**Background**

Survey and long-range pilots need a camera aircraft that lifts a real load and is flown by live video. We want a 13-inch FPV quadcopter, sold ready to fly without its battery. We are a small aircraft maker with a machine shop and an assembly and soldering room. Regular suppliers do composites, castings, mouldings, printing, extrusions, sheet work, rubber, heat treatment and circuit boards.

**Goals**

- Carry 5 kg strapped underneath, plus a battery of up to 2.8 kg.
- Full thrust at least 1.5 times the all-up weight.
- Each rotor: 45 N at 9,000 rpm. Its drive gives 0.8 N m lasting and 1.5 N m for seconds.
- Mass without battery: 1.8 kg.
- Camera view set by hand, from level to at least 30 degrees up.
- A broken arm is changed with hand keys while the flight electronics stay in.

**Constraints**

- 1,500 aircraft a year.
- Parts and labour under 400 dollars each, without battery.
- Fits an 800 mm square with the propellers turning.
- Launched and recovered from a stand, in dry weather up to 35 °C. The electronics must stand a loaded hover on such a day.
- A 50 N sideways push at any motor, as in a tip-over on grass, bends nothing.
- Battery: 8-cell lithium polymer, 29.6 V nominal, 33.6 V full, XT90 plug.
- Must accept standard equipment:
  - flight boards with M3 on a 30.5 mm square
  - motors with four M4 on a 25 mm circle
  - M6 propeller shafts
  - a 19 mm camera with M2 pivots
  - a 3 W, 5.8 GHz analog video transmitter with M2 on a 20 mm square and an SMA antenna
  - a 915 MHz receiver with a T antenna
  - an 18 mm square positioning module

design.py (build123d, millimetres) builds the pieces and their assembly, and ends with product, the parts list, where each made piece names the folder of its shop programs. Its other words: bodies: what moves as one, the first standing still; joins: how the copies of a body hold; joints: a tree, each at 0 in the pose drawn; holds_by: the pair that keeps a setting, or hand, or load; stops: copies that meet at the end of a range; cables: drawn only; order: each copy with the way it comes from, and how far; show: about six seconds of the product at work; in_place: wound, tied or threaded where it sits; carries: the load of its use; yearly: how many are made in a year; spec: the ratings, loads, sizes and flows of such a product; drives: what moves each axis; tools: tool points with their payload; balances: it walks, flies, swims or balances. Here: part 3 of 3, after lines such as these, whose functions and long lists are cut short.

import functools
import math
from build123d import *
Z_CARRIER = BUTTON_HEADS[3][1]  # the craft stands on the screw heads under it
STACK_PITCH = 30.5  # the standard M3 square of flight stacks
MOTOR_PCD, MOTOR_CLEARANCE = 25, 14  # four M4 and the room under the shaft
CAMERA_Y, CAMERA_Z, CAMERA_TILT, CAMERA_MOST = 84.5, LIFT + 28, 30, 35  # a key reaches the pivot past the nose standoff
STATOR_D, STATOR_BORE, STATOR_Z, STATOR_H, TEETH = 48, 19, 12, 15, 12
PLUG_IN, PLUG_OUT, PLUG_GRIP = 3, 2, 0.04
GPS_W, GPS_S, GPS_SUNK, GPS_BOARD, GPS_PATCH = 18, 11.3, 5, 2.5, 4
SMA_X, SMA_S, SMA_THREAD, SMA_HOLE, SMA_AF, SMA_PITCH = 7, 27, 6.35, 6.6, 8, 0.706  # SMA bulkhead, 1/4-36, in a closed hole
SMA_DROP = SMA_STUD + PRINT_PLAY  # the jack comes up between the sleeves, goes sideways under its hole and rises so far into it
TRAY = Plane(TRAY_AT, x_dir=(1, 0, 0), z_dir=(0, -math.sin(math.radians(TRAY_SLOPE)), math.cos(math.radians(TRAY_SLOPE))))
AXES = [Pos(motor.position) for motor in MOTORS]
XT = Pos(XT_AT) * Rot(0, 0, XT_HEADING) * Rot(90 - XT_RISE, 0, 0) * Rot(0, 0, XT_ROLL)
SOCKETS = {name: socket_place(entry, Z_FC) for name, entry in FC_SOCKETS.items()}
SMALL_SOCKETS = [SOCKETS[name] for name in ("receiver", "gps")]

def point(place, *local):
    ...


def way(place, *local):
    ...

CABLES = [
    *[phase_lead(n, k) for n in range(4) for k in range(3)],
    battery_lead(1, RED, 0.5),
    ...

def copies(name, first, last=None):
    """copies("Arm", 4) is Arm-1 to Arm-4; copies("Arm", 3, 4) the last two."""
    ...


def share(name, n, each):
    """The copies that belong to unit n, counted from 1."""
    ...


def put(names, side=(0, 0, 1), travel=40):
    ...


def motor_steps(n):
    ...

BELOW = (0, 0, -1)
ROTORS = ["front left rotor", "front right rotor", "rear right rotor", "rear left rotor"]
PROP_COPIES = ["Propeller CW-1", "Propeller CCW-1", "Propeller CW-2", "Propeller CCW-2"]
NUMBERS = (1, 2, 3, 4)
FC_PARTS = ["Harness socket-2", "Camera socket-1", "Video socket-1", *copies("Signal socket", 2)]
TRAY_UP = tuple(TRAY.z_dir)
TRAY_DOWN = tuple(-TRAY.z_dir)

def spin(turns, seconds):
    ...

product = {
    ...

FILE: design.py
    "joints": [
        *[{"name": name, "type": "hinge", "on": "frame", "moves": name, "at": point(axis, 0, 0, STATOR_Z + STATOR_H / 2), "axis": [0, 0, 1]} for name, axis in zip(ROTORS, AXES)],
        {"name": "camera tilt", "type": "hinge", "on": "frame", "moves": "camera", "at": [0, CAMERA_Y, CAMERA_Z], "axis": [1, 0, 0],
         "range": [-CAMERA_TILT, CAMERA_MOST - CAMERA_TILT], "holds_by": ["Wave washer-1", "Camera cheek-1"]},
    ],
    "stops": [{"joint": "camera tilt", "at": end, "between": ["Camera screw-2", "Camera cheek-1"]} for end in (-CAMERA_TILT, CAMERA_MOST - CAMERA_TILT)],
    # 360 rpm a volt is 0.0265 N m an ampere: 30 A lasting, 57 A at the peak; 9000 rpm under load
    "drives": [{"joint": name, "by": [f"Stator core-{n}", f"Rotor ring-{n}"], "rated": 0.8, "peak": 1.5, "speed": 54000, "brake": False} for n, name in zip(NUMBERS, ROTORS)],
    "tools": [{"on": "Load carrier-1", "at": [0, 0, Z_CARRIER], "payload_kg": 5}],
    "carries": [{"on": ["Battery pad-1"], "newtons": 28}],  # the heaviest battery
    "cables": CABLES,
    "order": [
        {"put": ["Bottom plate-1"]},
        *[put(arm) for arm in copies("Arm", 4)],
        {"group": "middle plate", "steps": [{"put": ["Middle plate-1"]}, put(copies("Press nut", 8))]},
        put("@middle plate"), put(copies("Stack bolt", 4), BELOW),
        put(copies("Standoff bolt", 4), BELOW), put(copies("Short standoff", 4)),
        put(copies("Load spacer", 4), BELOW), put("Load carrier-1", BELOW), put(copies("Root bolt", 4), BELOW),
        *[step for n in (1, 2) for step in (
            {"group": f"crossbar {n}", "steps": [{"put": [f"Crossbar-{n}"]}, put(share("Press nut", n + 2, 4))]},
            put(f"@crossbar {n}"), put(share("Crossbar bolt", n, 4), BELOW))],
        *[step for n in NUMBERS for step in motor_steps(n)],
        put("Video transmitter-1"), put(copies("Transmitter screw", 4), BELOW),
        put(copies("Plate screw", 4), BELOW), put(copies("Long standoff", 4)),
        {"group": "tail", "steps": [
            {"put": ["Tail mount-1"]}, {"put": ["SMA jack-1"], "path": [list(TRAY.z_dir * -SMA_DROP), [-SMA_X, 0, 0], list(TRAY.z_dir * -30)]},
            put("SMA washer-1", TRAY_UP), put("SMA lock washer-1", TRAY_UP), put("SMA nut-1", TRAY_UP),
            {"put": ["GPS module-1", "GPS patch-1"], "path": [list(TRAY.z_dir * (GPS_SUNK + 0.1)), list(TRAY.y_dir * -30)]},  # in under the plug's rest
            put("T antenna-1", TRAY_DOWN), {"put": ["Plug tie-1"], "in_place": "threaded"},
        ]},
        put("@tail"), put("Receiver holder-1"), put("Receiver-1"),
        put(copies("Capacitor tape", 2)),
        {"group": "speed controller", "steps": [  # capacitors and battery leads are soldered on the bench, where both faces are free
            {"put": ["Speed controller board-1"]}, put(copies("Power MOSFET", 13, 24), BELOW), put(["Harness socket-1", *copies("Power MOSFET", 12)]), put(copies("Capacitor", 3)),
            put(["Battery plug-1", *copies("Battery pin", 2), *copies("Plug boot", 2)], way(XT, 0, 0, 1)), put(share("Grommet", 1, 4)),
            put(copies("Gap filler", 2), BELOW), put("Heat sink-1", BELOW), put(copies("Sink screw", 2)),  # once the processors are programmed
        ]},
        put("@speed controller"), {"put": ["Cable tie-1"], "in_place": "tied"},  # the battery leads drop into the saddle
        put(copies("Lead duct", 4)),  # over the motor leads, once they are laid along the arms and soldered; each motor's direction is set in its processor
        {"put": ["Harness plug-1"], "path": [[0, PLUG_IN + 1, 0], [0, 0, 20]]},
        {"group": "flight controller", "steps": [{"put": ["Flight controller board-1"]}, put(FC_PARTS), put(share("Grommet", 2, 4))]},
        put("@flight controller"), put(copies("Stack nut", 4)), put("Harness plug-2", (0, 1, 0), 10),
        *[put(name, way(place, 0, 1, 0), 8) for name, place in zip(["Camera plug-1", *copies("Signal plug", 2), "Video plug-1"], [SOCKETS["camera"], *SMALL_SOCKETS, SOCKETS["video"]])],
        {"group": "camera", "steps": [
            {"put": ["Camera-1", "Camera glass-1"]},
            *[put(names, (side, 0, 0)) for n, side in ((1, -1), (2, 1)) for names in (f"Camera cheek-{n}", share("Wave washer", n, 2), share("Camera screw", n, 2))],
        ]},
        put("@camera"),
        put("Top plate-1"), put(copies("Plate screw", 5, 12)), put("Battery pad-1"),
        put(["Antenna plug-1", "Video antenna-1"], TRAY_UP),
        put(PROP_COPIES), put(copies("Propeller collar", 4)), put(copies("Propeller nut", 4)),  # 2.5 N m, at every change of propeller
    ],
    "show": [
        {"move": {"camera tilt": -CAMERA_TILT}, "seconds": 0.8},
        {"move": {"camera tilt": 0}, "seconds": 0.8},
        spin(1, 1.5),
        spin(7, 3),
    ],
    "spec": {
        "grams": 1800,
        "volts": 29.6,
        "loads": [{"on": f"Motor base-{n}", "newtons": 45, "way": [0, 0, 1]} for n in (1, 4)],  # full thrust, 13 x 10 at 9000 rpm; left and right are alike
        "mates": [["Middle plate-1", f"holes {STACK_PITCH}"], ["Motor base-1", f"PCD {MOTOR_PCD}"], ["Motor shaft-1", "M6"]],
    },
}
